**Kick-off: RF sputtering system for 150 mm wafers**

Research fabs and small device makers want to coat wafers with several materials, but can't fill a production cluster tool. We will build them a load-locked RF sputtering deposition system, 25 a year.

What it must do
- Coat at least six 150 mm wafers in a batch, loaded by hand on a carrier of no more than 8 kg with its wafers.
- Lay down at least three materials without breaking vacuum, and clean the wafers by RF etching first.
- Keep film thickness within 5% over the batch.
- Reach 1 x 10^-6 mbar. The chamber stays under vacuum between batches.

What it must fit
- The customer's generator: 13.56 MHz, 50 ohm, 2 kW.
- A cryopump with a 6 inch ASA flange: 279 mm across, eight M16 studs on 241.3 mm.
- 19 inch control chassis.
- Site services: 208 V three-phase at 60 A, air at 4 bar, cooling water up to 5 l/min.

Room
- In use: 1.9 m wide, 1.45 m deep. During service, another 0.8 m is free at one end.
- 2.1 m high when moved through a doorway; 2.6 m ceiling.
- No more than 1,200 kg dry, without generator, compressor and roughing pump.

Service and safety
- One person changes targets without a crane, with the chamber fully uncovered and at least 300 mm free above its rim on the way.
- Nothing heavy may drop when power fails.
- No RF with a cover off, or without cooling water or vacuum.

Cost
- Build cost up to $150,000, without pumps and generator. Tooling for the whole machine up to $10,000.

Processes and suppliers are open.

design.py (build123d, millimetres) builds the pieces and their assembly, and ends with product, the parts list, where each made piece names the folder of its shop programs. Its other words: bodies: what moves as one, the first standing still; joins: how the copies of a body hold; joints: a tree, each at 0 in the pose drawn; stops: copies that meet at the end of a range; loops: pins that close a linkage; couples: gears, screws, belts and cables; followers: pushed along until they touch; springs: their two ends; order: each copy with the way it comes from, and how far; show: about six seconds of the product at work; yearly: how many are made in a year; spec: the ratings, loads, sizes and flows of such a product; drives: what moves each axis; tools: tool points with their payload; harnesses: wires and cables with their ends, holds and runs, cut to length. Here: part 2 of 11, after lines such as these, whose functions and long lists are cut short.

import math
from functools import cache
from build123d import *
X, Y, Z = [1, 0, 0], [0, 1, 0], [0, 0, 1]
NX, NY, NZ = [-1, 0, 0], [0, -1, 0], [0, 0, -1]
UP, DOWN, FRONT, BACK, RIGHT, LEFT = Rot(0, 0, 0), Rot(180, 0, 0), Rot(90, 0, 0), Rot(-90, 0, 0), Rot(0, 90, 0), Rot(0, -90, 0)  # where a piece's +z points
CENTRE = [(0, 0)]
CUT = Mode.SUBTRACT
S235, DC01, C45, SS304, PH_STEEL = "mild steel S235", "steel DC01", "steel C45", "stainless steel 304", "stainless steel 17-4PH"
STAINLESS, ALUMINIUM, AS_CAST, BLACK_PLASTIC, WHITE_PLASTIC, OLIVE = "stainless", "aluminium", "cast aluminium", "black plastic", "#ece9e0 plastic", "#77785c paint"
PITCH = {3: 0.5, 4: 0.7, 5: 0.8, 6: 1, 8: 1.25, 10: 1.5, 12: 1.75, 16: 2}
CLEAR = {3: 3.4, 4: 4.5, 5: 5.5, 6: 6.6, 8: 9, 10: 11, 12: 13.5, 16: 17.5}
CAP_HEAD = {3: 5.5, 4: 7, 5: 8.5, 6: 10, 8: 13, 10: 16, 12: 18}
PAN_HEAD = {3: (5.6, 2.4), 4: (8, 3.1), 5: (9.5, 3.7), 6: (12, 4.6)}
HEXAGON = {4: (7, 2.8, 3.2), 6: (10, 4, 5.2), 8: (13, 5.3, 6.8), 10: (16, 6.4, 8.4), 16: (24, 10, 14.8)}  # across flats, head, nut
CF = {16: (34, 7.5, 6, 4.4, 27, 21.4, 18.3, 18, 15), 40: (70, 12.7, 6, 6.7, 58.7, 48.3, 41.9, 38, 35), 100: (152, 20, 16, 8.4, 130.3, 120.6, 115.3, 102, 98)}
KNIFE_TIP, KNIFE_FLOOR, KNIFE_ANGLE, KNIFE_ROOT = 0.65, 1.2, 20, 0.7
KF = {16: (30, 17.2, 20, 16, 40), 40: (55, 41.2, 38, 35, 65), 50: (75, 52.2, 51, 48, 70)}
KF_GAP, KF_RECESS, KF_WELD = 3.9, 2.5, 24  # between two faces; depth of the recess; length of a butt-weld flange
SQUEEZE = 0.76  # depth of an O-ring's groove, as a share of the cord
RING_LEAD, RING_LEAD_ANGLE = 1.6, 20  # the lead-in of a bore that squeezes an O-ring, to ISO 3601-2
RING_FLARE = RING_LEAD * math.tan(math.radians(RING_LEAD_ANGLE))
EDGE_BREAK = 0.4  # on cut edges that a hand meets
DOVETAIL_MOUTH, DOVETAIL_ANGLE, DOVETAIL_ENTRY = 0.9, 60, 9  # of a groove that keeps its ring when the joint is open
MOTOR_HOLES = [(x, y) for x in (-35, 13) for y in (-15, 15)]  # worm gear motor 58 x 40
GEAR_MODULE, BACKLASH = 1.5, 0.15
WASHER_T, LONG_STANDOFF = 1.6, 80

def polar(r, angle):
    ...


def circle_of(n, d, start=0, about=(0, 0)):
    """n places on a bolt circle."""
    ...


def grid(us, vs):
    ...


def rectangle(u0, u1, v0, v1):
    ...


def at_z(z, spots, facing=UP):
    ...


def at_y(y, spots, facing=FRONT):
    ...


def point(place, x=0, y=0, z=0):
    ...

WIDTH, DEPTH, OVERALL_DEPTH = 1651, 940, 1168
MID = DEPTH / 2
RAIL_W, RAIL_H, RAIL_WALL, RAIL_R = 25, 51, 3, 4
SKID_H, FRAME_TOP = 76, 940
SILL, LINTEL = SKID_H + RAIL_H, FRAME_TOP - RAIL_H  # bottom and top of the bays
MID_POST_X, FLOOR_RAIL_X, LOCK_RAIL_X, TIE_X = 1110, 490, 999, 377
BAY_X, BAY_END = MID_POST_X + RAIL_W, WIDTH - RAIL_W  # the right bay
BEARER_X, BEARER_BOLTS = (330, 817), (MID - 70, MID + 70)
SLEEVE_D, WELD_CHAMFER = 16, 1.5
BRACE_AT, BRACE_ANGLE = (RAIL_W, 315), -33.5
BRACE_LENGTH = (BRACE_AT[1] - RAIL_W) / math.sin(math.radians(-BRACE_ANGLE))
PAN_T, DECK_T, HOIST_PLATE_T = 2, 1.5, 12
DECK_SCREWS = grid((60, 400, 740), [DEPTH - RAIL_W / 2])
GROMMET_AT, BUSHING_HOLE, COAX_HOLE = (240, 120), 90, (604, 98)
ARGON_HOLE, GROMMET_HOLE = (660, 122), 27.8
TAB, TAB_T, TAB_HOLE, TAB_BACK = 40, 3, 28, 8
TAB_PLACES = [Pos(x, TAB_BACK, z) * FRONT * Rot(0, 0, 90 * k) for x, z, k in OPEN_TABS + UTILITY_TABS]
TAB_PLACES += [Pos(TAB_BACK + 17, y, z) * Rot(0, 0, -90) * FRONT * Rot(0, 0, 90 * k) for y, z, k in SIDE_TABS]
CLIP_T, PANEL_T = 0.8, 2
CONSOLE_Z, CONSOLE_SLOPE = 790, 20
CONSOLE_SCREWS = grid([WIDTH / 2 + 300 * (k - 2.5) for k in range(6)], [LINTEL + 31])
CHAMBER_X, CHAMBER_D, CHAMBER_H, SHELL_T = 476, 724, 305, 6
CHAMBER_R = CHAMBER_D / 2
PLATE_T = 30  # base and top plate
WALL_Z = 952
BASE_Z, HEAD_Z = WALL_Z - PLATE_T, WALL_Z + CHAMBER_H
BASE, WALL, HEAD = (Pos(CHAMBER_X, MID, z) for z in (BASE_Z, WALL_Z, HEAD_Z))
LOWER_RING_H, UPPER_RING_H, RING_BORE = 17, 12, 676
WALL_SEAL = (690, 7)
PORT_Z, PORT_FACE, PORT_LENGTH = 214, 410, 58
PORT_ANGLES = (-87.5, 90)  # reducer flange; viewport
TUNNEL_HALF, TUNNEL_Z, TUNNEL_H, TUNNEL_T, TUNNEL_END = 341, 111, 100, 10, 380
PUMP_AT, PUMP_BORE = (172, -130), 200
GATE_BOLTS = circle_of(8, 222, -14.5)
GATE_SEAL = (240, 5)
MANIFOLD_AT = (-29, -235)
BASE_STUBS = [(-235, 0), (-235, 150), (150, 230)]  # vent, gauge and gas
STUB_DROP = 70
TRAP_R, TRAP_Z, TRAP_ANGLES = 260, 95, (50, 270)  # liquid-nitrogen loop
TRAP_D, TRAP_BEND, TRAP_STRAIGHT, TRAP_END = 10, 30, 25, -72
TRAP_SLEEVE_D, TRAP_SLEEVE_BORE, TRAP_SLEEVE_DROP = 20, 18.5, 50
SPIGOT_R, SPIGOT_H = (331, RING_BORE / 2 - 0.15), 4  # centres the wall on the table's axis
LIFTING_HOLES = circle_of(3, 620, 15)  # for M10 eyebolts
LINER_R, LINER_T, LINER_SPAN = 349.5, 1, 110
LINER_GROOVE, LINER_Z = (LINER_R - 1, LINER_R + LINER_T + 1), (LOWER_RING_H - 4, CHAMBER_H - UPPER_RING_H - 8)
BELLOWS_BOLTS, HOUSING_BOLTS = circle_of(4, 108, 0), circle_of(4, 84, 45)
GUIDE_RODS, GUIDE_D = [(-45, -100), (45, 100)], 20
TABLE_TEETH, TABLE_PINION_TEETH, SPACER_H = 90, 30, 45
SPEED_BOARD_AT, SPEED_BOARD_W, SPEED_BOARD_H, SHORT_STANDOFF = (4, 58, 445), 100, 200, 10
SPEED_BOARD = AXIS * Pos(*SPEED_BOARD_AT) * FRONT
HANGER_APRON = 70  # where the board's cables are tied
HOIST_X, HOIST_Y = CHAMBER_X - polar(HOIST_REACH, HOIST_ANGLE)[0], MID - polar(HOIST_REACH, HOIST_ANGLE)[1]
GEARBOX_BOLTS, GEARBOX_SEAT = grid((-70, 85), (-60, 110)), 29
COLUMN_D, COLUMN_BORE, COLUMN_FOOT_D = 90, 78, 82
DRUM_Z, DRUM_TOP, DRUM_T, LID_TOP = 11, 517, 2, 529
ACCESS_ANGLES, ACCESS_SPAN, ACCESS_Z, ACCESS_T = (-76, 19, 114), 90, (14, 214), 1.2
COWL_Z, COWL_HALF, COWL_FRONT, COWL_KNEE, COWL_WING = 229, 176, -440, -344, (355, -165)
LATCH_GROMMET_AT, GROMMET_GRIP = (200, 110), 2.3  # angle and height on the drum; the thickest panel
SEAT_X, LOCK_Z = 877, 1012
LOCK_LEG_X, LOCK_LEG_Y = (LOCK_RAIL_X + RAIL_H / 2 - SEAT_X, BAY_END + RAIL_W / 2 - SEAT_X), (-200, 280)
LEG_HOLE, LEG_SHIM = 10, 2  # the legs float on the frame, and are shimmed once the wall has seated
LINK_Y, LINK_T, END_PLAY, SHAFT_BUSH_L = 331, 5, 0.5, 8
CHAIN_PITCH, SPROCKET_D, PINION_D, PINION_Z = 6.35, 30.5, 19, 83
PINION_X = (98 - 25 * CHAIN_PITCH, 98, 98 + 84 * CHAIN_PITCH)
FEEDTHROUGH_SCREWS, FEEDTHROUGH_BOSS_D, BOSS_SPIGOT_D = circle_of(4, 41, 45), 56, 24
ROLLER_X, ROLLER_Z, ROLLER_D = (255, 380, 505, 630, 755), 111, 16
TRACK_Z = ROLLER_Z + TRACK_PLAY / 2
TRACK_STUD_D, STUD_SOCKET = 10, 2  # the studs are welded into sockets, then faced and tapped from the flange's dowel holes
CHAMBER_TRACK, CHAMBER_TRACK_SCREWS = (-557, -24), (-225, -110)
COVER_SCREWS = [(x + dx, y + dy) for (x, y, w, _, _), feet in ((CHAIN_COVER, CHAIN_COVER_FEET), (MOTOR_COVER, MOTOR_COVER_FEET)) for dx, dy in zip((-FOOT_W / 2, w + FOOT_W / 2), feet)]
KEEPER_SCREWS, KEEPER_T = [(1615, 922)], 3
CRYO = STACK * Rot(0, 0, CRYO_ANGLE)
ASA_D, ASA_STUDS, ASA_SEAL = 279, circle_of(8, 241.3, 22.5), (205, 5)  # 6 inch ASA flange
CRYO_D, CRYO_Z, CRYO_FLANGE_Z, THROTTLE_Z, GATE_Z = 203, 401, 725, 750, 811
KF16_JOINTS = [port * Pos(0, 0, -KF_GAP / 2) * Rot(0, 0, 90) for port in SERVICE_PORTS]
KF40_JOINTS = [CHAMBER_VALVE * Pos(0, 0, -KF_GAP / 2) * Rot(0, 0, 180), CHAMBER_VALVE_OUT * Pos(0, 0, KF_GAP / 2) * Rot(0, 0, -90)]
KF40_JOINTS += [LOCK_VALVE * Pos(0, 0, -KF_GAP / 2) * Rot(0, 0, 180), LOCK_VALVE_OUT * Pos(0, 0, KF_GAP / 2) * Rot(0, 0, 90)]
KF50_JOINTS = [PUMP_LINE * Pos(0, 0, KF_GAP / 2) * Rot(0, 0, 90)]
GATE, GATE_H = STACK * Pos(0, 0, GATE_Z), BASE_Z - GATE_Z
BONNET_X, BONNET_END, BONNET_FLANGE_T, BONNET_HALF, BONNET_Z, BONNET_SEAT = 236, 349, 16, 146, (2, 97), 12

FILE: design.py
GATE_D, GATE_T, GATE_TRAVEL, CAM_RUN, CAM_LIFT = 224, 10, 215, 15, 2  # the cams make 3300 N of the cylinder's 500
GATE_GAP, GATE_GROOVE = 0.2, (ASA_SEAL[0] + 1, ASA_SEAL[1])  # only the seal touches the seat
GATE_STROKE, CAM_LENGTH = GATE_TRAVEL + CAM_RUN, math.hypot(CAM_RUN, CAM_LIFT)
TRACK_ROLLER_W = 12
CAM_W, CAM_DEPTH = ROLLER_D + 0.1, TRACK_ROLLER_W + END_PLAY
GATE_AXIS, SPINE_X, SPINE_HALF, SPINE_T, AXLE_HALF, AXLE_T = 55, (-93, 100), 39, 24, 105.5, 12.5
CAMS, GATE_WHEELS, GATE_LUG_Y, GATE_LUG_TOP = grid((-65, 65), [GATE_AXIS - CAM_LIFT / 2]), grid((-12, 12), [61]), (SPINE_HALF + END_PLAY, SPINE_HALF + 21), 62
CAM_ENTRY = 14  # each slot runs on level by so much, to a notch in the underside that lets the roller in
CAM_STOPS = [(CAMS[1][0] - CAM_RUN - (CAM_W + CAP_HEAD[5]) / 2, CAMS[1][1] + CAM_LIFT)]  # a screw's head then shuts that way, and stops the lifted gate
SPRING_LUG_X, GATE_SPRING_D, GATE_SPRING_WIRE, GATE_SPRING_LENGTH = (-104, -96), 9.5, 1.2, 45
GATE_SPRING = GATE * Pos(SPRING_LUG_X[1], 0, GATE_AXIS) * RIGHT
GATE_CYLINDER, GATE_CYLINDER_SCREWS, GATE_ROD_D, GATE_PISTON = GATE * Pos(BONNET_END, 0, GATE_AXIS), grid((-31, 31), (-8, 8)), 16, (30, 50)
GATE_GLAND_D, GATE_GLAND_DEPTH = GATE_ROD_D + 4, 4.5  # the air holds the rod's O-ring on the gland's floor
GATE_FLANGE_T, GATE_AIR_PORTS = 10, (20, GATE_PISTON[1] + GATE_STROKE + 10)
GATE_CYLINDER_NAME = "round air cylinder 40 x 230 with front flange, end lock and reed switches"

# Throttle, drawn open
THROTTLE, THROTTLE_H, THROTTLE_PAD, PAD_HALF = CRYO * Pos(0, 0, THROTTLE_Z), GATE_Z - THROTTLE_Z, 144, 85
LOUVRE_PITCH, LOUVRE_T, LOUVRE_SHUT, LOUVRE_SHAFT_D, LOUVRE_SCREWS = 66, 1.5, 90, 12, grid([0], (-50, 50))
LOUVRE_X, LOUVRE_BUSH_D, LOUVRE_BUSHES = (-LOUVRE_PITCH, 0, LOUVRE_PITCH), 16, (-112, THROTTLE_PAD - 27.5, THROTTLE_PAD - 12)
LOUVRES = {name: THROTTLE * Pos(x, 0, THROTTLE_H / 2) * BACK for name, x in zip(("Left", "Middle", "Right"), LOUVRE_X)}
LOUVRE_PIN, LOUVRE_CRANK_Z, LOUVRE_SHAFT_END = polar(26, -135), (THROTTLE_PAD + END_PLAY, THROTTLE_PAD + END_PLAY + 10), THROTTLE_PAD + 23.5
LOUVRE_FLATS = [(-LOUVRE_T / 2, 1 - PUMP_BORE / 2, PUMP_BORE / 2 - 1), (5, THROTTLE_PAD + 2, LOUVRE_SHAFT_END), (3, LOUVRE_CRANK_Z[1] + 2, LOUVRE_SHAFT_END)]  # height, from, to
LOUVRE_LINK = LOUVRES["Middle"] * Pos(*LOUVRE_PIN, LOUVRE_CRANK_Z[1] + END_PLAY)
THROTTLE_POSTS, THROTTLE_DRIVE = circle_of(2, LOUVRE_PITCH), LOUVRES["Middle"] * Pos(0, 0, THROTTLE_PAD + SPACER_H)
LOUVRE_AXIS = list(Plane(CRYO).y_dir)
THROTTLE_DRIVE_NAME = "air vane actuator, 90 degrees, 1.3 N m at 4 bar, with flange and reed switches"

# ---------- Services ----------
BOX_X, BOX_Y, BOX_Z, BOX_W, BOX_D, BOX_H, BOX_T = 1117, 126, 440, 402, 326, 140, 2
BOX_END_T, BOX_LID_T = 3, 1.5
BOX = Pos(BOX_X, BOX_Y, BOX_Z)
# on the box's face, from its lower left corner
TWIST_SOCKETS, GENERATOR_SOCKET, OUTLETS, INTERLOCK_SOCKET = [(106, 87), (279, 87)], (191, 87), [(326, 86), (373, 86)], (302, 24)
ROUND_SOCKETS = [(102, 24), (144, 24), (194, 24), (245, 24), (351, 24)]
SOCKET_SCREWS = [(0, -42), (0, 42)]
BOX_SOCKETS = [BOX * place for place in at_y(0, TWIST_SOCKETS) + at_y(0, [GENERATOR_SOCKET], FRONT * Rot(0, 0, 90)) + at_y(0, OUTLETS)]
GENERATOR_SOCKET_D, OUTLET_D, OUTLET_FLATS, OUTLET_FACES = 50, 34, 28, grid([0], (-19, 19))
RECEPTACLES = [BOX * place * Rot(0, 0, angle) for place, angle in zip(at_y(0, ROUND_SOCKETS), (0, 0, 0, -45, 0))]
RECEPTACLE_SCREWS, BOX_PLUGS = rectangle(-11.5, 11.5, -11.5, 11.5), ["Round plug-1", "Round plug-2", "Control plug-1", "Interlock plug-1", "Round plug-3"]
INTERLOCK_PLACE, INTERLOCK_SCREWS = BOX * at_y(0, [INTERLOCK_SOCKET])[0], circle_of(2, 42)
BREAKER_AT, BREAKER_WINDOW, BREAKER_DEPTH, BREAKER_POLES, BREAKER_TERMINALS = (46.5, 99.5), (37, 57), 49, (-19, 0, 19), (-22, 22)
BREAKER, BREAKER_HOLES, BREAKER_SCREWS = at_y(0, [BREAKER_AT])[0], grid((-26.5, 26.5), BREAKER_POLES), grid((-26.5, 26.5), BREAKER_POLES[::2])
BOX_LID_SCREWS, BOX_END_SCREWS = grid((16, BOX_W - 16), (12, BOX_D - 12)) + [(BOX_W / 2, 12)], grid((100, 300), [110])
BRACKET_SCREWS = grid([14], (82, 122))
# inside the box, on a TS35 rail to IEC 60715
MODULE, MODULE_HALF, TERMINAL_Z, COMB_Z, COMB_POLES = 18, 42.5, 26, 9, 9
POLES = {"inlet": 3, "supply": 2, "control": 1, "compressor": 2, "feed": 3, "contactor": 3, "generator": 2, "pump": 2, "chassis": 1, "outlets": 1}
DIN_RAIL_AT, DIN_RAIL_LENGTH, DIN_RAIL_H, DIN_RAIL_SCREWS = (6, 205), 375, 7.5, grid((12.5, 187.5, 362.5), [0])
DIN_RAIL = BOX * Pos(*DIN_RAIL_AT, BOX_T)
MODULES = {name: DIN_RAIL * Pos(6 + MODULE * (sum(list(POLES.values())[:k]) + n / 2), 0, DIN_RAIL_H) for k, (name, n) in enumerate(POLES.items())}
COMBS = [MODULES["feed"] * Pos(0, -MODULE_HALF, COMB_Z), MODULES["generator"] * Pos(MODULE / 2, MODULE_HALF, COMB_Z) * Rot(0, 0, 180)]
TERMINAL_BARS, TERMINAL_WAYS, TERMINAL_BAR_SCREWS = {"PE": (135, 128), "N": (262, 128)}, range(-40, 41, 10), [(-53, 0), (53, 0)]
BOX_EARTH_AT, PAN_EARTH_AT = (45, 128), (1171, 340)
EARTH_STUDS = [BOX * Pos(*BOX_EARTH_AT, BOX_T), Pos(*PAN_EARTH_AT, SILL + PAN_T)]
SERVICE_Y, SERVICE_TOP, SERVICE_T, SERVICE_LUG = (200, 465), 620, 3, (145, 505)
SERVICE_FEET = grid([1148], (225, 440))
VALVE_ISLAND_AT, VALVE_ISLAND_SCREWS = (380, 400), [(-66, 0), (66, 0)]
FLOW_CONTROLLER_AT, FLOW_CONTROLLER_SCREWS = (380, 250), [(-34.5, -9), (34.5, 9)]
BOARD_AT, BOARD_W, BOARD_H, BOARD_T = (230, 567), 160, 100, 1.6
BOARD = Plane((BOX_X - SERVICE_T - LONG_STANDOFF, *BOARD_AT), x_dir=NY, z_dir=NX).location
BOARD_HOLES, RELAYS = grid((-74, 0, 74), (-44, 44)), grid([48], (-25, 3, 31))
SENSOR_INPUTS = {  # the board's sockets from J3 on: pin 1 gives 24 V, and the switches return it on these nets
    "carriage out": ["CARRIAGE_OUT"], "lid": ["LID_SHUT"], "door": ["DOOR_SHUT", "DOOR_OPEN"], "carriage in": ["CARRIAGE_IN"], "water": ["WATER"],
    "elevator": ["ELEVATOR_DOWN", "ELEVATOR_UP"], "gate": ["GATE_SHUT", "GATE_OPEN"], "throttle": ["THROTTLE_OPEN", "THROTTLE_SHUT"], "table": ["TABLE_DOWN", "TABLE_LEVEL", "TABLE_UP"], "vacuum": ["VACUUM"],
}
SEQUENCER_PINS = ["SUPPLY", "GND", *sum(SENSOR_INPUTS.values(), []), "READY"]  # of J1
SENSOR_PINS = {name: ["+24V", *nets] for name, nets in SENSOR_INPUTS.items()} | {"water": ["+24V", "WATER", "GND"]}  # the flow switch has electronics of its own
REGULATOR_AT, REGULATOR_NAME = (1000, 75, 528), "air filter-regulator with gauge, 0 to 10 bar"
GAS_VALVE_AT, GAS_VALVE_HOLES = (750, 132), [(-9, -9), (9, 9)]
UTILITY = TAB_PLACES[10] * Pos(0, 0, TAB_T + CLIP_T)
UTILITY_FACE = UTILITY * Pos(0, 0, PANEL_T)
WATER_UNIONS, GAS_UNIONS, HOSE_OPENING = [(66, 132), (177, 132), (80, 55), (145, 55)], [(232, 132), (286, 132)], (390, 94)
SPLITTER = UTILITY_FACE * Pos(*GAS_UNIONS[1], -18) * DOWN
RACK_X, RACK_SPAN, RACK_CLEAR, RACK_U, RACK_H, RACK_HOLES = (330, 1355), 465, 450.5, 44.45, 132.5, (37.7, 94.85)  # IEC 60297, 19 inch
RACK_Z = (515, 515 + 3 * RACK_U)
RACKS = at_y(DEPTH - 4, grid(RACK_X, RACK_Z), UP)
CONSOLE = Pos(0, DEPTH, FRAME_TOP - 2)
CONSOLE_TOP = CONSOLE * Pos(0, 40, 0) * Rot(-CONSOLE_SLOPE, 0, 0)
SCREEN_AT, STOP_AT = (1277, 100), (1500, 100)
WATER_MANIFOLD, WATER_HALF, WATER_BAR = Pos(1330, 760, SILL + PAN_T), 90, 40
GALLERIES, MANIFOLD_SCREWS = ((-WATER_HALF, -56), (20, WATER_HALF)), [(-55, 12), (55, 12)]  # feed and return
GALLERY_MOUTHS = [Pos(side * WATER_HALF, 0, WATER_BAR / 2) * way for side, way in ((-1, LEFT), (1, RIGHT))]
# One circuit in series: table, cathodes 3 and 2, cathode 4, cathode 1, flow switch. A stoppage anywhere stops all flow at the switch.
WATER_LINKS = (-40, -18, 4)  # here a return in the top runs straight into the next feed in the front
FRONT_PORTS, TOP_PORTS = at_y(-WATER_BAR / 2, grid((-62, *WATER_LINKS, 70), [WATER_BAR / 2])), at_z(WATER_BAR, grid((-62, *WATER_LINKS, 26, 48), [0]))
MANIFOLD_PORTS = {"Head": [FRONT_PORTS[1], TOP_PORTS[2], FRONT_PORTS[2], FRONT_PORTS[3], TOP_PORTS[3], FRONT_PORTS[4]],
                  "Main": [TOP_PORTS[0], FRONT_PORTS[0], *TOP_PORTS[4:]], "Table": [GALLERY_MOUTHS[0], TOP_PORTS[1]]}
TIE_MOUNTS = {  # what it is stuck on, where, the face's normal, the way of the bundle
    "cowl": ("Cowl-1", (405, MID + COWL_FRONT, 1520), NY, (-0.2, 0, -1)),
    "drum": ("Access panel-1", point(HEAD, *polar(CHAMBER_R + ACCESS_T, -110), 60), (*polar(1, -110), 0), (*polar(0.4, 160), -1)),
    "inside drum": ("Drum-1", point(HEAD, *polar(CHAMBER_R - DRUM_T - 0.1, 205), 250), (*polar(-1, 205), 0), (*polar(0.6, 295), 1)),
    "mid post": ("Bay post-1", (MID_POST_X + RAIL_W / 2, RAIL_W, 370), Y, (1, 0, 0.8)),
    **{f"mid post {k}": ("Bay post-1", (MID_POST_X + RAIL_W / 2, RAIL_W, z), Y, (1, 0, 0.4)) for k, z in enumerate((660, 684), 1)},
    **{f"top {k}": ("Near top rail-1", (x, RAIL_W / 2, LINTEL), NZ, X) for k, x in enumerate((1350, 1555), 1)},
    **{f"lintel {k}": ("Near top rail-1", (x, RAIL_W, LINTEL + 13), Y, way) for k, (x, way) in enumerate(((1400, X), (1222, NZ)), 1)},
    **{f"corner post {k}": ("Corner post-3", (BAY_END, y, z), NX, NZ) for k, (y, z) in enumerate(((16, 560), (16, 770), (37, 530), (37, 770)), 1)},
    **{f"lock rail {k}": ("Lock side rail-1", (BAY_END, y, LINTEL + z), NX, Y) for k, (y, z) in enumerate(((200, 14), (520, 14), (800, 14), (200, 36), (450, 36)), 1)},
    **{f"plate {k}": ("Service plate-1", (BOX_X - SERVICE_T, 450, z), NX, Y) for k, z in enumerate((605, 580, 520, 495), 1)},
    **{f"bearer {k}": ("Bearer-2", (BEARER_X[1], y, BASE_Z - RAIL_W), NZ, X) for k, y in enumerate((665, 700, 780, 120, 630), 1)},
    **{f"cross rail {k}": ("Lock cross rail-1", (LOCK_RAIL_X + RAIL_H / 2, y, FRAME_TOP - RAIL_W), NZ, X) for k, y in enumerate((665, 700), 1)},
    "hanger": ("Board hanger-1", point(SPEED_BOARD, -25, 10 - HANGER_APRON - SPEED_BOARD_H / 2, -SHORT_STANDOFF), NY, NZ),
    "rack post": ("Bay post-4", (RACK_X[1] - RACK_CLEAR / 2 - RAIL_W, 923.5, 450), NX, (0, 1, 0.6)),
    "pan": ("Right floor pan-1", (1210, 480, SILL + PAN_T), Z, Y),
    "water": ("Right floor pan-1", point(WATER_MANIFOLD, y=-290), Z, Y),
    **{f"pan {k}": ("Right floor pan-1", (x, y, SILL + PAN_T), Z, way) for k, (x, y, way) in enumerate(((1400, 130, X), (1260, 130, X), (1530, 330, Y), (1565, 330, Y), (1330, 825, X), (1330, 860, X)), 1)},
    **{f"sill {k}": ("Floor rail-1", (FLOOR_RAIL_X + RAIL_W / 2, y, SILL), Z, NX) for k, y in enumerate((84, 56), 1)},
    **{f"side {k}": ("Side panel-1", (RAIL_W - TAB_T - CLIP_T, y, z), X, NZ) for k, (y, z) in enumerate(((72, 640), (96, 630)), 1)},
}
TIE_PLACES = [Plane(at, x_dir=along, z_dir=normal).location for _, at, normal, along in TIE_MOUNTS.values()]
TIE_BRIDGE = 6.5


# ---------- Features, for use inside BuildPart ----------


def start_plane(axis, a, b):
    """Where a feature from a to b along the axis starts. Its u and v are the two other coordinates, in the order x, y, z."""
    return Plane.XZ.offset(-max(a, b)) if axis == "Y" else {"X": Plane.YZ, "Z": Plane.XY}[axis].offset(min(a, b))


def block(x0, x1, y0, y1, z0, z1, mode=Mode.ADD, place=UP):
    with Locations(place * Pos((x0 + x1) / 2, (y0 + y1) / 2, (z0 + z1) / 2)):
        Box(abs(x1 - x0), abs(y1 - y0), abs(z1 - z0), mode=mode)


def rod(d, a, b, at=CENTRE, axis="Z", mode=Mode.ADD, place=UP):
    with Locations(*[place * start_plane(axis, a, b).location * Pos(*spot) for spot in at]):
        Cylinder(d / 2, abs(b - a), align=(Align.CENTER, Align.CENTER, Align.MIN), mode=mode)


def bore(d, a, b, at=CENTRE, axis="Z", place=UP):
    rod(d, a, b, at, axis, CUT, place)


def prism(outline, a, b, axis="Z", r=0, mode=Mode.ADD):
    plane = start_plane(axis, a, b)
    with BuildSketch(plane) as section:
        Polygon(*outline, align=None)
        if r:
            fillet(section.vertices(), r)
    extrude(section.sketch, abs(b - a), dir=plane.z_dir, mode=mode)


def hexagon(flats, a, b, axis="Z", mode=Mode.ADD):
    prism(circle_of(6, flats / math.cos(math.pi / 6)), a, b, axis, mode=mode)


def countersunk(d, depth, place):
    """A hole for an ISO 10642 screw, down from z = 0."""
    head, r = 1.15 * d, CLEAR[d] / 2
    turned([(0, 0), (head, 0), (r, r - head), (r, -depth), (0, -depth)], CUT, place)


def turned(profile, mode=Mode.ADD, place=UP, rounds=()):
    """A profile of (r, z) about z; rounds: (corner, radius)."""
    with BuildSketch(Plane(place * Plane.XZ.location)) as section:
        Polygon(*profile, align=None)
        for corner, r in rounds:
            fillet(section.vertices().sort_by_distance(profile[corner])[0], r)
    revolve(section.sketch, Axis.Z.located(place), mode=mode)


def ring_groove(inside, cord, z, into, at=(0, 0)):
    """The groove in the face at z for an O-ring, which lies on its inner wall; into: -1 downward, 1 upward."""
    r, floor = (inside + cord) / 2, z + into * SQUEEZE * cord
    turned(rectangle(r - 0.5 * cord, r + 0.8 * cord, z, floor), CUT, Pos(*at))


def ring_lead_in(d, places):
    """The cone at the mouth of each bore, down from z = 0. It opens wider than the O-ring."""
    for place in places:
        turned([(0, 0), (d / 2 + RING_FLARE, 0), (d / 2, -RING_LEAD), (0, -RING_LEAD)], CUT, place)


def dovetail(middle, cord, face, into, depth=SQUEEZE):
    """The section of a groove whose mouth is narrower than the cord."""
    mouth, floor = DOVETAIL_MOUTH * cord / 2, face + into * depth * cord
    foot = mouth + depth * cord / math.tan(math.radians(DOVETAIL_ANGLE))
    return [(middle - mouth, face), (middle + mouth, face), (middle + foot, floor), (middle - foot, floor)]


def dovetail_groove(inside, cord, z, into):
    turned(dovetail((inside + cord) / 2, cord, z, into), CUT)


def cord_loop(bounds, r, width, a, b, axis="Z", mode=Mode.ADD):
    """A band along a rounded rectangle (u0, u1, v0, v1): a seal, or its groove."""
    u0, u1, v0, v1 = bounds
    with BuildSketch(start_plane(axis, a, b)) as band:
        with Locations(((u0 + u1) / 2, (v0 + v1) / 2)):
            RectangleRounded(u1 - u0 + width, v1 - v0 + width, r + width / 2)
            RectangleRounded(u1 - u0 - width, v1 - v0 - width, r - width / 2, mode=CUT)
    extrude(band.sketch, abs(b - a), mode=mode)


def cord_groove(bounds, r, cord, face, into, axis="Z"):
    """The groove for an O-ring laid round a rounded rectangle."""
    out = 0.15 * cord
    cord_loop([edge + way * out for edge, way in zip(bounds, (-1, 1, -1, 1))], r + out, 1.3 * cord, face, face + into * SQUEEZE * cord, axis, CUT)


def folded(path, t, a, b, axis="Z", radius=None):
    """Sheet of thickness t that lies to the left of the path, with an inside radius of t unless given."""
    face, r = [Vector(*p) for p in path], radius or t
    ways = [(q - p).normalized() for p, q in zip(face, face[1:])]
    lefts = [Vector(-w.Y, w.X) for w in ways]
    back = [p + (m + n) * (t / (1 + m.dot(n))) for p, m, n in zip(face, [lefts[0], *lefts], [*lefts, lefts[-1]])]
    plane = start_plane(axis, a, b)
    with BuildSketch(plane) as section:
        Polygon(*face, *back[::-1], align=None)
        for k in range(1, len(face) - 1):
            outer, inner = (face[k], back[k]) if ways[k - 1].cross(ways[k]).Z > 0 else (back[k], face[k])
            fillet(section.vertices().sort_by_distance(inner)[0], r)
            fillet(section.vertices().sort_by_distance(outer)[0], r + t)
    extrude(section.sketch, abs(b - a), dir=plane.z_dir)


def pan(plan, t, floor, tops):
    """A floor with a wall folded up from each side of the plan, to its own height; the plan runs anticlockwise along the walls' inner faces."""
    with BuildSketch(Plane.XY.offset(floor)) as flat:
        Polygon(*plan, align=None)
        offset(amount=-t, kind=Kind.INTERSECTION)
    extrude(flat.sketch, t)
    for a, b, top in zip(plan, plan[1:] + plan[:1], tops):
        edge = flat.sketch.edges().sort_by_distance((Vector(*a, floor) + Vector(*b, floor)) / 2)[0]
        along, high = (Vector(b) - Vector(a)).normalized(), top - floor
        with BuildPart(mode=Mode.PRIVATE) as wall:
            folded([(-t, 0), (2 * t, 0), (2 * t, high)], t, t - edge.length / 2, edge.length / 2 - t, "Y")
        add(Plane(edge @ 0.5, x_dir=along.cross(Vector(Z)), z_dir=Z) * wall.part)


def piped(points, d, wall, radius):
    """A tube through the points, with bends of that radius; wall 0 makes a rod. Gives its centre line."""
    with BuildLine() as path:
        FilletPolyline(*points, radius=radius)
    with BuildSketch(Plane(points[0], z_dir=Vector(points[1]) - Vector(points[0]))) as section:
        Circle(d / 2)
        if wall:
            Circle(d / 2 - wall, mode=CUT)
    sweep(section.sketch, path.wire())
    return path.wire()


def gear_teeth(teeth, a, b):
    """Involute spur teeth, 20 degrees, with a tooth on +x."""
    pitch_r = GEAR_MODULE * teeth / 2
    base, root, tip = pitch_r * math.cos(math.radians(20)), pitch_r - 1.25 * GEAR_MODULE, pitch_r + GEAR_MODULE
    involute = lambda r: math.tan(math.acos(min(base / r, 1))) - math.acos(min(base / r, 1))
    half = lambda r: math.degrees((math.pi * GEAR_MODULE / 2 - BACKLASH) / (2 * pitch_r) + involute(pitch_r) - involute(r))
    foot = max(base, root)
    step = 360 / teeth
    with BuildSketch(Plane.XY.offset(a)) as section:
        with BuildLine(mode=Mode.PRIVATE) as tooth:
            for side in (-1, 1):
                ThreePointArc(*[polar(r, side * half(r)) for r in (foot, pitch_r, tip)])
                if foot > root:
                    Line(polar(root, side * half(root)), polar(foot, side * half(foot)))
            ThreePointArc(polar(tip, -half(tip)), (tip, 0), polar(tip, half(tip)))
            ThreePointArc(polar(root, half(root)), polar(root, step / 2), polar(root, step - half(root)))
        add(Face(Wire([edge.rotate(Axis.Z, k * step) for k in range(teeth) for edge in tooth.edges()])))
    extrude(section.sketch, b - a, dir=Z)


def knife_edge(size, place=UP):
    """The gasket recess of a CF flange, cut upward into the face at z = 0."""
    wall, tip = CF[size][5] / 2, CF[size][6] / 2
    turned([(0, 0), (wall, 0), (wall, KNIFE_TIP + (wall - tip) * math.tan(math.radians(KNIFE_ANGLE))), (tip, KNIFE_TIP), (tip, KNIFE_FLOOR), (0, KNIFE_FLOOR)], CUT, place, [(2, KNIFE_ROOT)])


def cf_holes(size):
    return circle_of(CF[size][2], CF[size][4], 180 / CF[size][2])


def cf_flange(size, tap=None):
    """A CF flange with its face at z = 0, looking down."""
    r, t = CF[size][0] / 2, CF[size][1]
    turned([(0, 0), (r - 0.8, 0), (r, 0.8), (r, t - 0.8), (r - 0.8, t), (0, t)])
    knife_edge(size)
    bore(tap or CF[size][3], 0, t, cf_holes(size))


def kf_flange(size, length, place=UP):
    """A KF flange with its face at z = 0, looking down, on a tube that ends at length."""
    r, recess, tube, inside = (d / 2 for d in KF[size][:4])
    back = 3 + (r - tube) * math.tan(math.radians(15))
    turned([(inside, KF_RECESS), (recess, KF_RECESS), (recess, 0), (r, 0), (r, 3), (tube, back), (tube, length), (inside, length)], place=place)

# ---------- Placing and listing ----------


def spread(places, within):
    """Each place, in each of the frames."""
    return [frame * place for frame in within for place in places]


def copies(piece, places, within=(UP,)):
    return [place * piece for place in spread(places, within)]


def every(name, n):
    return [f"{name}-{k}" for k in range(1, n + 1)]


def made(folder, material, finish, **more):
    return {"folder": folder, "material": material, "finish": finish, **more}


def standard(name, finish=STAINLESS):
    return {"bought": name, "finish": finish}


def bought(name, material, finish, grams, *threads, **more):
    return {"bought": name, "material": material, "finish": finish, "grams": grams, **({"threads": sum(threads, [])} if threads else {}), **more}


def thread(male, d, a, b, at, axis, pitch):
    spot = lambda u, v, w: {"X": [w, u, v], "Y": [u, w, v], "Z": [u, v, w]}[axis]
    return [{"male": male, "d": d, "pitch": pitch or PITCH[d], "from": spot(u, v, a), "to": spot(u, v, b)} for u, v in at]


def tapped(d, a, b, at=CENTRE, axis="Z", pitch=None):
    return thread(False, d, a, b, at, axis, pitch)


def screwed(d, a, b, at=CENTRE, axis="Z", pitch=None):
    return thread(True, d, a, b, at, axis, pitch)


def special_screw(kind, d, length, grams):
    return bought(f"{kind} M{d} x {length}, A2-70", SS304, STAINLESS, grams, screwed(d, -length, 0))


def joined(how, firsts, seconds):
    """Each of the firsts to its share of the seconds."""
    return [[first, seconds[k * len(seconds) // len(firsts)], how] for k, first in enumerate(firsts)]


def crossed(how, firsts, seconds):
    """Each of the firsts to all of the seconds."""
    return [[first, second, how] for first in firsts for second in seconds]


def put(names, way=None, travel=60, **more):
    return {"put": names, **({"from": list(way), "travel": travel} if way else {}), **more}


def put_along(names, places, travel=40, frame=UP):
    """One step a copy, each coming in from the +z of its own place."""
    return [put([name], Plane(frame * place).z_dir, travel) for name, place in zip(names, places)]


def group(name, *steps):
    return {"group": name, "steps": list(steps)}


def put_each(names, way, travel):
    return [put([name], way, travel) for name in names]


def kf_clamp(size, k, *onward):
    """The clamp's two halves, closed round the flanges."""
    across = Plane({16: KF16_JOINTS, 40: KF40_JOINTS, 50: KF50_JOINTS}[size][k - 1]).y_dir * (KF[size][0] / 2 + 10)
    halves = (f"clamp-{k}", f"clamp jaw-{k}") if size == 50 else (f"clamp-{2 * k - 1}", f"clamp-{2 * k}")
    return [put([f"KF{size} {half}"], path=[list(across * side), *onward]) for half, side in zip(halves, (1, -1))]


def kf_joint(size, k, part, way, travel=20, *onward):
    return [put([f"KF{size} ring-{k}"], way, 10), put(part, way, travel), *kf_clamp(size, k, *onward)]


# ---------- Standard parts ----------


@cache
def make_cap_screw(d, length):
    r = CAP_HEAD[d] / 2
    with BuildPart() as screw:
        turned([(0, -length), (d / 2, -length), (d / 2, 0), (r, 0), (r, 0.9 * d), (r - 0.1 * d, d), (0, d)])
        hexagon(0.8 * d, 0.45 * d, d, mode=CUT)
    return screw.part


def make_sems_screw(d, length):
    """A cap screw with a captive washer."""
    with BuildPart() as screw:
        add(make_cap_screw(d, length))
        rod(2 * d, -WASHER_T, 0)
    return screw.part


def make_vented(make, d, *sizes):
    """Drilled through, so that the blind hole under it is pumped out."""
    solid = make(d, *sizes)
    with BuildPart() as screw:
        add(solid)
        bore(d / 4, -100, 100)
    return screw.part


@cache
def make_pan_screw(d, length):
    head, high = PAN_HEAD[d]
    with BuildPart() as screw:
        turned([(0, -length), (d / 2, -length), (d / 2, 0), (head / 2, 0), (head / 2, 0.45 * high), (0.3 * head, high), (0, high)])
        for angle in (0, 90):
            block(-d / 2, d / 2, -d / 10, d / 10, high / 2, high, CUT, Rot(0, 0, angle))
    return screw.part


@cache
def make_countersunk_screw(d, length):
    with BuildPart() as screw:
        turned([(0, -length), (d / 2, -length), (d / 2, -0.62 * d), (1.12 * d, 0), (0, 0)])
        hexagon(0.6 * d, -0.44 * d, 0, mode=CUT)
    return screw.part


@cache
def make_hex_bolt(d, length):
    with BuildPart() as bolt:
        hexagon(HEXAGON[d][0], 0, HEXAGON[d][1])
        rod(d, -length, 0)
    return bolt.part


@cache
def make_set_screw(d, length):
    with BuildPart() as screw:
        rod(d, -length, 0)
        hexagon(d / 2, -0.45 * d, 0, mode=CUT)
    return screw.part


@cache
def make_shoulder_screw(d, length, size, thread_length, head):
    with BuildPart() as screw:
        rod(1.6 * d, 0, head)
        rod(d - 0.05, -length, 0)
        rod(size, -length - thread_length, -length)
        hexagon(d / 2, head / 3, head, mode=CUT)
    return screw.part


def make_hex_shoulder_screw(d, length, size, thread_length):
    with BuildPart() as screw:
        hexagon(HEXAGON[d][0], 0, HEXAGON[d][1])
        rod(d - 0.05, -length, 0)
        rod(size, -length - thread_length, -length)
    return screw.part


@cache
def make_nut(d, flats=None, high=None):
    high = high or HEXAGON[d][2]
    with BuildPart() as nut:
        hexagon(flats or HEXAGON[d][0], 0, high)
        bore(d, 0, high)
    return nut.part


def make_flange_nut():
    with BuildPart() as nut:
        turned([(0, 0), (7, 0), (7, 1.1), (0, 3.5)])
        hexagon(HEXAGON[6][0], 0, 6)
        bore(6, 0, 6)
    return nut.part


@cache
def make_round(d, length, inside=0):
    """A plain pin, disc, bush or ring."""
    with BuildPart() as piece:
        rod(d, 0, length)
        if inside:
            bore(inside, 0, length)
    return piece.part


@cache
def make_bush(inside, outside, length):
    """A plain bearing with a lead-in at each end."""
    with BuildPart() as bush:
        rod(outside, 0, length)
        bore(inside, 0, length)
        chamfer(bush.edges().filter_by(GeomType.CIRCLE), 0.3)
    return bush.part


@cache
def make_o_ring(inside, cord):
    with BuildPart() as ring:
        Torus((inside + cord) / 2, cord / 2)
    return ring.part


def make_cord_seal(bounds, r, cord, axis):
    """An O-ring laid round a rounded rectangle, as squeezed."""
    with BuildPart() as seal:
        cord_loop(bounds, r, cord, -0.45 * cord, 0.45 * cord, axis)
        fillet(seal.edges().group_by(getattr(Axis, axis))[0] + seal.edges().group_by(getattr(Axis, axis))[-1], 0.35 * cord)
    return seal.part


@cache
def make_standoff(d, length, stud=8):
    with BuildPart() as standoff:
        hexagon(2 * d, 0, length)
        rod(d, -stud, 0)
        bore(d, max(length - 12, 2), length)
    return standoff.part


@cache
def make_gear_motor_case():
    """Worm gear motor 58 x 40, its mounting face at z = 0."""
    with BuildPart() as case:
        prism(rectangle(-40, 18, -20, 20), -33, 0, r=3)
        rod(31.5, -92, -40, [(0, -16.5)], "X")
        rod(13, 0, 1)
        bore(8.1, -30, 1)
        bore(4, -6, 0, MOTOR_HOLES)
    return case.part


@cache
def make_gear_motor_shaft():
    with BuildPart() as shaft:
        rod(8, -30, 15)
        block(3, 5, -4, 4, 3, 15, CUT)
    return shaft.part


@cache
def make_cf_blank(size):
    with BuildPart() as blank:
        cf_flange(size)
    return blank.part


@cache
def make_cf_nipple(size, length, tap=None):
    with BuildPart() as nipple:
        cf_flange(size, tap)
        rod(CF[size][7], CF[size][1], length)
        bore(CF[size][8], 0, length)
    return nipple.part


def make_cf_gasket(size):
    return make_round(CF[size][5] - 0.15, 2, {16: 16, 40: 37}[size])


@cache
def make_kf_stub(size, length):
    with BuildPart() as stub:
        kf_flange(size, length)
    return stub.part


@cache
def make_kf_ring(size):
    lip = KF[size][1] - 0.2
    with BuildPart() as ring:
        Torus(lip / 2 + 3, 2.5)
        rod(lip + 3, -1.8, 1.8)
        rod(lip, -4, 4)
        bore(lip - 1.5, -4, 4)
    return ring.part

def kf_groove(r):
    flank = lambda at: 4.97 + (r - at) * math.tan(math.radians(15))
    turned([(0, -8), (r - 4, -8), (r - 4, -flank(r - 4)), (r + 2, -flank(r + 2)), (r + 2, flank(r + 2)), (r - 4, flank(r - 4)), (r - 4, 8), (0, 8)], CUT)


def make_kf_half_clamp(size):
    """One of two like halves, with the captive screw that draws it to the other."""
    r = KF[size][0] / 2
    with BuildPart() as clamp:
        rod(2 * r + 15, -8, 8)
        block(-r - 17, r + 17, 0, 9, -8, 8)
        split(bisect_by=Plane.XZ, keep=Keep.BOTTOM)
        kf_groove(r)
        rod(CAP_HEAD[5], 9, 14, [(r + 12, 0)], "Y")
        rod(5, -8, 0, [(r + 12, 0)], "Y")
        bore(5, 0, 9, [(-r - 12, 0)], "Y")
    return clamp.part


def make_kf_clamp(size, side):
    """One of the two hinged halves; that toward -y carries the wing nut."""
    r = KF[size][0] / 2
    with BuildPart() as clamp:
        rod(2 * r + 15, -8, 8)
        block(r, r + 21, -9, 9, -8, 8)
        rod(12, -8, 8, [(-r - 10, 0)])
        block(r - 6, r + 21, -1, 1, -8, 8, CUT)
        rod(5, -24, 11, [(r + 15, 0)], "Y")
        rod(11, -17, -9, [(r + 15, 0)], "Y")
        block(r + 4, r + 26, -25, -15, -1.5, 1.5)
        kf_groove(r)
        block(-100, 100, 0, -100 * side, -9, 9, CUT)
    return clamp.part


@cache
def make_deck_grommet():
    neck = GROMMET_HOLE / 2
    with BuildPart() as grommet:
        turned([(11.1, -9.5), (neck - 1, -9.5), (neck + 0.5, -GROMMET_GRIP), (neck, -GROMMET_GRIP), (neck, 0), (15.5, 0), (15.5, 2), (11.1, 2)], rounds=[(7, 1.5)])
    return grommet.part


def make_edge_bushing(outside, inside, sheet):
    """A ribbed insulating bushing that snaps into a hole 6 over its bore."""
    r, neck = inside / 2, inside / 2 + 3
    with BuildPart() as bushing:
        turned([(r, -14), (neck - 1, -14), (neck + 0.6, -sheet), (neck, -sheet), (neck, 0), (outside / 2 - 2, 0), (outside / 2 - 2, 12), (r, 12)], rounds=[(6, 2), (7, 4)])
        rod(6, 0, 10, circle_of(12, outside - 6))
    return bushing.part


# ---------- Frame ----------


def frame_tube(w, h, length, axis):
    prism(rectangle(0, w, 0, h), 0, length, axis, r=RAIL_R)
    prism(rectangle(RAIL_WALL, w - RAIL_WALL, RAIL_WALL, h - RAIL_WALL), 0, length, axis, r=RAIL_R - RAIL_WALL, mode=CUT)


def make_corner_post():
    with BuildPart() as post:
        frame_tube(RAIL_W, RAIL_H, FRAME_TOP - SKID_H - RAIL_WALL, "Z")
    return post.part


def make_post_cap():
    with BuildPart() as cap:
        prism(rectangle(0, RAIL_W, 0, RAIL_H), 0, RAIL_WALL, r=RAIL_R)
    return cap.part


def make_bottom_rail():
    with BuildPart() as rail:
        frame_tube(RAIL_W, RAIL_H, WIDTH - 2 * RAIL_W, "X")
    return rail.part


def make_near_top_rail():
    with BuildPart() as rail:
        frame_tube(RAIL_W, RAIL_H, WIDTH - 2 * RAIL_W, "X")
        bore(4, RAIL_H - RAIL_WALL, RAIL_H, [(x - RAIL_W, y) for x, y in COVER_SCREWS[:3]])
        bore(5, 0, RAIL_WALL, [(x - RAIL_W, z - LINTEL) for x, z in KEEPER_SCREWS], "Y")
    return rail.part


def make_far_top_rail():
    with BuildPart() as rail:
        frame_tube(RAIL_W, RAIL_H, WIDTH - 2 * RAIL_W, "X")
        bore(4, RAIL_H - RAIL_WALL, RAIL_H, [(x - RAIL_W, RAIL_W / 2) for x, _ in DECK_SCREWS])
        bore(6, RAIL_W - RAIL_WALL, RAIL_W, [(x - RAIL_W, z - LINTEL) for x, z in CONSOLE_SCREWS], "Y")
    return rail.part


def make_side_rail():
    with BuildPart() as rail:
        frame_tube(RAIL_W, RAIL_H, DEPTH - 2 * RAIL_H, "Y")
    return rail.part


def lock_rail(start, wide=RAIL_W, high=RAIL_H):
    """The screws of the lock's legs bear on the top wall; their heads pass the bottom one."""
    legs = [(wide / 2, MID + y - start) for y in LOCK_LEG_Y]
    frame_tube(wide, high, DEPTH - 2 * start, "Y")
    bore(LEG_HOLE, high - RAIL_WALL, high, legs)
    bore(15, 0, RAIL_WALL, legs)


def make_lock_side_rail():
    with BuildPart() as rail:
        lock_rail(RAIL_H)
        bore(4, RAIL_H - RAIL_WALL, RAIL_H, [(x - BAY_END, y - RAIL_H) for x, y in COVER_SCREWS[3:]])
    return rail.part


def make_floor_rail():
    with BuildPart() as rail:
        frame_tube(RAIL_W, RAIL_H, DEPTH - 2 * RAIL_W, "Y")
    return rail.part


def make_lock_cross_rail():
    """Lies flat, so that the gate valve's bonnet draws out under it."""
    with BuildPart() as rail:
        lock_rail(RAIL_W, RAIL_H, RAIL_W)
    return rail.part


@cache
def make_bay_post():
    """One parts the two bays; four more carry the 19 inch chassis on the operator's side. It has a row of holes for either hand."""
    edge = (RACK_SPAN - RACK_CLEAR) / 2
    with BuildPart() as post:
        frame_tube(RAIL_W, RAIL_W, LINTEL - SILL, "Z")
        bore(6, RAIL_W - RAIL_WALL, RAIL_W, grid((edge, RAIL_W - edge), [z + dz - SILL for z in RACK_Z for dz in RACK_HOLES]), "Y")
    return post.part


def make_waist_rail():
    with BuildPart() as rail:
        frame_tube(RAIL_W, RAIL_W, DEPTH - 2 * RAIL_H, "Y")
        bore(5, 0, RAIL_WALL, [(BOX_Y - 16 - RAIL_H, 10)], "X")
    return rail.part


def make_tie_bar():
    with BuildPart() as bar:
        frame_tube(RAIL_W, RAIL_W, DEPTH - 10, "Y")
    return bar.part


def make_bearer():
    with BuildPart() as bearer:
        frame_tube(RAIL_H, RAIL_W, DEPTH - 2 * RAIL_W, "Y")
        bore(SLEEVE_D, 0, RAIL_W, [(RAIL_H / 2, y - RAIL_W) for y in BEARER_BOLTS])
    return bearer.part


def make_crush_sleeve():
    """Its welds fill the chamfers and are dressed flush."""
    with BuildPart() as sleeve:
        rod(SLEEVE_D, 0, RAIL_W)
        chamfer(sleeve.edges().filter_by(GeomType.CIRCLE), WELD_CHAMFER)
        bore(CLEAR[10], 0, RAIL_W)
    return sleeve.part


def make_corner_brace():
    half, length, slope = RAIL_W / 2, BRACE_LENGTH, math.tan(math.radians(-BRACE_ANGLE))
    with BuildPart() as brace:
        prism(rectangle(-half, half, 0, RAIL_H), -30, length + 30, "X", r=RAIL_R)
        prism(rectangle(RAIL_WALL - half, half - RAIL_WALL, RAIL_WALL, RAIL_H - RAIL_WALL), -30, length + 30, "X", r=RAIL_R - RAIL_WALL, mode=CUT)
        prism([(RAIL_W * slope, -RAIL_W), (length - RAIL_W / slope, -RAIL_W), (length + RAIL_W / slope, RAIL_W), (-RAIL_W * slope, RAIL_W)], -1, RAIL_H + 1, mode=Mode.INTERSECT)
    return brace.part


def make_skid_bar():
    with BuildPart() as bar:
        block(0, 5, 0, DEPTH - 20, 0, SKID_H)
    return bar.part


def make_base_rib():
    with BuildPart() as rib:
        block(0, 5, 0, DEPTH - 20, 0, 45)
    return rib.part


def make_floor_channel():
    with BuildPart() as channel:
        folded([(206, 0), (206, 45), (0, 45), (0, 0)], 3, 0, DEPTH, "Y")
        chamfer(channel.faces().filter_by(Axis.Y).edges(), EDGE_BREAK)
    return channel.part


def make_hoist_plate():
    with BuildPart() as plate:
        prism(rectangle(RAIL_W - HOIST_X, 124, 14 - HOIST_Y, 172), 0, HOIST_PLATE_T, r=3)
        bore(10, 0, HOIST_PLATE_T, GEARBOX_BOLTS)
    return plate.part


def make_hoist_steady():
    """Holds the column just under the deck"""
    left, near = RAIL_W - HOIST_X, RAIL_W - HOIST_Y
    with BuildPart() as steady:
        prism([(left, near), (0, near), (62, 6), (62, 62), (left, 62)], 0, HOIST_PLATE_T)
        bore(COLUMN_D + 0.5, 0, HOIST_PLATE_T)
    return steady.part


def make_left_floor_pan():
    with BuildPart() as pan:
        prism([(0, 145), (256, 145), (256, 0), (480, 0), (480, 705), (0, 705)], 0, PAN_T, r=2)
        chamfer(pan.faces().filter_by(Axis.Z).edges(), EDGE_BREAK)
    return pan.part


def make_right_floor_pan():
    with BuildPart() as pan:
        prism(rectangle(5, 530, RAIL_H + 2, DEPTH - RAIL_H - 2), 0, PAN_T, r=2)
        bore(4, 0, PAN_T, SERVICE_FEET, place=Pos(-MID_POST_X, 0))
        bore(CLEAR[4], 0, PAN_T, [point(WATER_MANIFOLD, *at)[:2] for at in MANIFOLD_SCREWS], place=Pos(-MID_POST_X, 0))
        bore(CLEAR[6], 0, PAN_T, [PAN_EARTH_AT], place=Pos(-MID_POST_X, 0))
    return pan.part


def make_panel_tab():
    with BuildPart() as tab:
        block(0, TAB, 0, TAB, 0, TAB_T)
        bore(8, 0, TAB_T, [(TAB_HOLE, TAB_HOLE)])
    return tab.part


def make_clip_nut():
    edge = TAB - TAB_HOLE
    with BuildPart() as clip:
        block(-10, edge + CLIP_T, -10, 10, -CLIP_T, TAB_T + CLIP_T)
        block(-10, edge, -10, 10, 0, TAB_T, CUT)
        rod(9, -6, -CLIP_T)
        bore(6, -6, 0)
        bore(8, TAB_T, TAB_T + CLIP_T)
    return clip.part


def tab_panel(w, h):
    """A flat panel for an opening of w x h with a tab in each corner."""
    prism(rectangle(1, w - 1, 1, h - 1), 0, PANEL_T, r=2)
    bore(7, 0, PANEL_T, grid((TAB_HOLE, w - TAB_HOLE), (TAB_HOLE, h - TAB_HOLE)))


def make_side_panel():
    with BuildPart() as panel:
        tab_panel(DEPTH - 2 * RAIL_H, LINTEL - SILL)
    return panel.part


def make_deck():
    with BuildPart() as deck:
        prism([(20, 0), (754, 0), (754, 86), (778, 86), (778, DEPTH), (20, DEPTH)], 0, DECK_T, r=2)
        bore(CHAMBER_D + 4, 0, DECK_T, [(CHAMBER_X, MID)])
        bore(COLUMN_D + 8, 0, DECK_T, [(HOIST_X, HOIST_Y)])
        bore(BUSHING_HOLE, 0, DECK_T, [GROMMET_AT])
        bore(GROMMET_HOLE, 0, DECK_T, [COAX_HOLE, ARGON_HOLE])
        bore(CLEAR[4], 0, DECK_T, DECK_SCREWS + [(GAS_VALVE_AT[0] + x, GAS_VALVE_AT[1] + y) for x, y in GAS_VALVE_HOLES])
    return deck.part

# ---------- Chamber ----------


def make_base_plate():
    gate_bolts = [(PUMP_AT[0] + x, PUMP_AT[1] + y) for x, y in GATE_BOLTS]
    with BuildPart() as plate:
        rod(CHAMBER_D, 0, PLATE_T)
        chamfer(plate.edges().filter_by(GeomType.CIRCLE), 1)
        turned([(SPIGOT_R[0], 0), (SPIGOT_R[1], 0), (SPIGOT_R[1], SPIGOT_H - 2), (SPIGOT_R[1] - 2, SPIGOT_H), (SPIGOT_R[0], SPIGOT_H)], place=Pos(0, 0, PLATE_T))
        bore(60, 0, PLATE_T)
        bore(6, 0, 14, BELLOWS_BOLTS)
        bore(12, 0, 20, GUIDE_RODS)
        bore(10, 0, 21, grid([x - CHAMBER_X for x in BEARER_X], [y - MID for y in BEARER_BOLTS]))
        bore(PUMP_BORE, 0, PLATE_T, [PUMP_AT])
        bore(CLEAR[8], 0, PLATE_T, gate_bolts)
        bore(15, PLATE_T - 9, PLATE_T, gate_bolts)
        ring_groove(*GATE_SEAL, 0, 1, PUMP_AT)
        bore(35, 0, PLATE_T, [MANIFOLD_AT])
        bore(42, 0, 10, [MANIFOLD_AT])
        bore(KF[16][2], 0, PLATE_T, BASE_STUBS)
        bore(TRAP_SLEEVE_D, 0, PLATE_T, [leg[:2] for leg in trap_legs()])
        bore(10, PLATE_T - 20, PLATE_T, LIFTING_HOLES)
    return plate.part


def make_service_stub():
    return make_kf_stub(16, STUB_DROP + PLATE_T)


def trap_legs():
    """Where the loop's two legs go down: a straight and a bend past each end of its arc."""
    return [tuple(Vector(*polar(TRAP_R, angle)) + Vector(*polar(TRAP_STRAIGHT + TRAP_BEND, angle + turn))) for angle, turn in zip(TRAP_ANGLES, (-90, 90))]


def make_cold_trap():
    ends = [Vector(*polar(TRAP_R, angle), TRAP_Z) for angle in TRAP_ANGLES]
    with BuildPart() as trap:
        with BuildLine() as path:
            ThreePointArc(ends[0], (*polar(TRAP_R, sum(TRAP_ANGLES) / 2), TRAP_Z), ends[1])
            for (x, y, _), end in zip(trap_legs(), ends):
                Line((x, y, TRAP_END), (x, y, TRAP_Z - TRAP_BEND))
                straight = Line(end, end + (Vector(x, y, TRAP_Z) - end).normalized() * TRAP_STRAIGHT)
                TangentArc((x, y, TRAP_Z - TRAP_BEND), straight @ 1, tangent=Z)
        with BuildSketch(Plane((*trap_legs()[0][:2], TRAP_END))):
            Circle(TRAP_D / 2)
            Circle(TRAP_D / 2 - 1, mode=CUT)
        sweep(path=path.wire())
    return trap.part


def make_trap_sleeve():
    """A vacuum jacket for the trap's leg, which it touches only at its far end: the thin wall draws under 3 W from the base plate."""
    r, inside, tube, low = TRAP_SLEEVE_D / 2, TRAP_SLEEVE_BORE / 2, TRAP_D / 2, -TRAP_SLEEVE_DROP
    with BuildPart() as sleeve:
        turned([(tube, low), (r, low), (r, PLATE_T), (inside, PLATE_T), (inside, low + 2), (tube, low + 2)])
    return sleeve.part


def wall_ring(high):
    """An end ring of the wall, with its seal groove in the face at z = 0; face and groove are cut once the wall is welded."""
    turned([(RING_BORE / 2, 0), (CHAMBER_R - 1, 0), (CHAMBER_R, 1), (CHAMBER_R, high - 1), (CHAMBER_R - 1, high), (RING_BORE / 2, high)])
    dovetail_groove(*WALL_SEAL, 0, 1)


def make_lower_ring():
    with BuildPart() as ring:
        wall_ring(LOWER_RING_H)
        turned(rectangle(*LINER_GROOVE, LINER_Z[0], LOWER_RING_H), CUT)
    return ring.part


def make_upper_ring():
    with BuildPart() as ring:
        wall_ring(UPPER_RING_H)
    return ring.part


def make_chamber_shell():
    with BuildPart() as shell:
        turned(rectangle(CHAMBER_R - SHELL_T, CHAMBER_R, LOWER_RING_H, CHAMBER_H - UPPER_RING_H))
        chamfer(shell.edges().filter_by(GeomType.CIRCLE), EDGE_BREAK)
        sector(2 * math.degrees(math.asin((TUNNEL_HALF - TUNNEL_T) / CHAMBER_R)), TUNNEL_Z + TUNNEL_T, TUNNEL_Z + TUNNEL_H - TUNNEL_T, CUT)
        for angle in PORT_ANGLES:
            bore(CF[100][7], 300, CHAMBER_R + 1, [(0, PORT_Z)], "X", Rot(0, 0, angle))
    return shell.part


def make_wall_shield():
    """Stands in the lower ring's groove, and lifts out to be cleaned."""
    with BuildPart() as shield:
        turned(rectangle(LINER_R, LINER_R + LINER_T, *LINER_Z), place=Rot(0, 0, 180))
        sector(LINER_SPAN, 0, CHAMBER_H, Mode.INTERSECT)
        radial_holes(22, [(0, LINER_Z[1] - 20)], LINER_R - 5, CHAMBER_R)
    return shield.part


def make_tunnel_plate():
    with BuildPart() as plate:
        block(0, TUNNEL_END, TUNNEL_T - TUNNEL_HALF, TUNNEL_HALF - TUNNEL_T, 0, TUNNEL_T)
        bore(CHAMBER_D, 0, TUNNEL_T)
    return plate.part


def tunnel_cheek(side):
    block(0, TUNNEL_END, side * TUNNEL_HALF, side * (TUNNEL_HALF - TUNNEL_T), 0, TUNNEL_H)
    bore(CHAMBER_D, 0, TUNNEL_H)
    inside, studs = TUNNEL_HALF - TUNNEL_T, grid(CHAMBER_TRACK_SCREWS, [TRACK_Z])
    bore(TRACK_STUD_D + 0.1, side * inside, side * (inside + STUD_SOCKET), studs, "Y", Pos(SEAT_X - CHAMBER_X, 0, LOCK_Z - WALL_Z - TUNNEL_Z))


def make_near_tunnel_cheek():
    with BuildPart() as cheek:
        tunnel_cheek(-1)
        bore(BOSS_SPIGOT_D, -TUNNEL_HALF, 0, [(SEAT_X + PINION_X[0] - CHAMBER_X, LOCK_Z + PINION_Z - WALL_Z - TUNNEL_Z)], "Y")
    return cheek.part


def make_far_tunnel_cheek():
    with BuildPart() as cheek:
        tunnel_cheek(1)
    return cheek.part


def make_cf100_nipple():
    """Tapped, as two of them stand close to the chamber's wall"""
    return make_cf_nipple(100, PORT_LENGTH, 8)


def make_reducer_flange():
    """Zero-length reducer, CF100 to CF40."""
    t = CF[100][1]
    with BuildPart() as flange:
        cf_flange(100)
        knife_edge(40, Pos(0, 0, t) * DOWN)
        bore(CF[40][8], 0, t)
        bore(6, t - 15, t, cf_holes(40))
    return flange.part


def make_viewport_flange():
    with BuildPart() as flange:
        cf_flange(100)
        bore(96, 0, CF[100][1])
    return flange.part
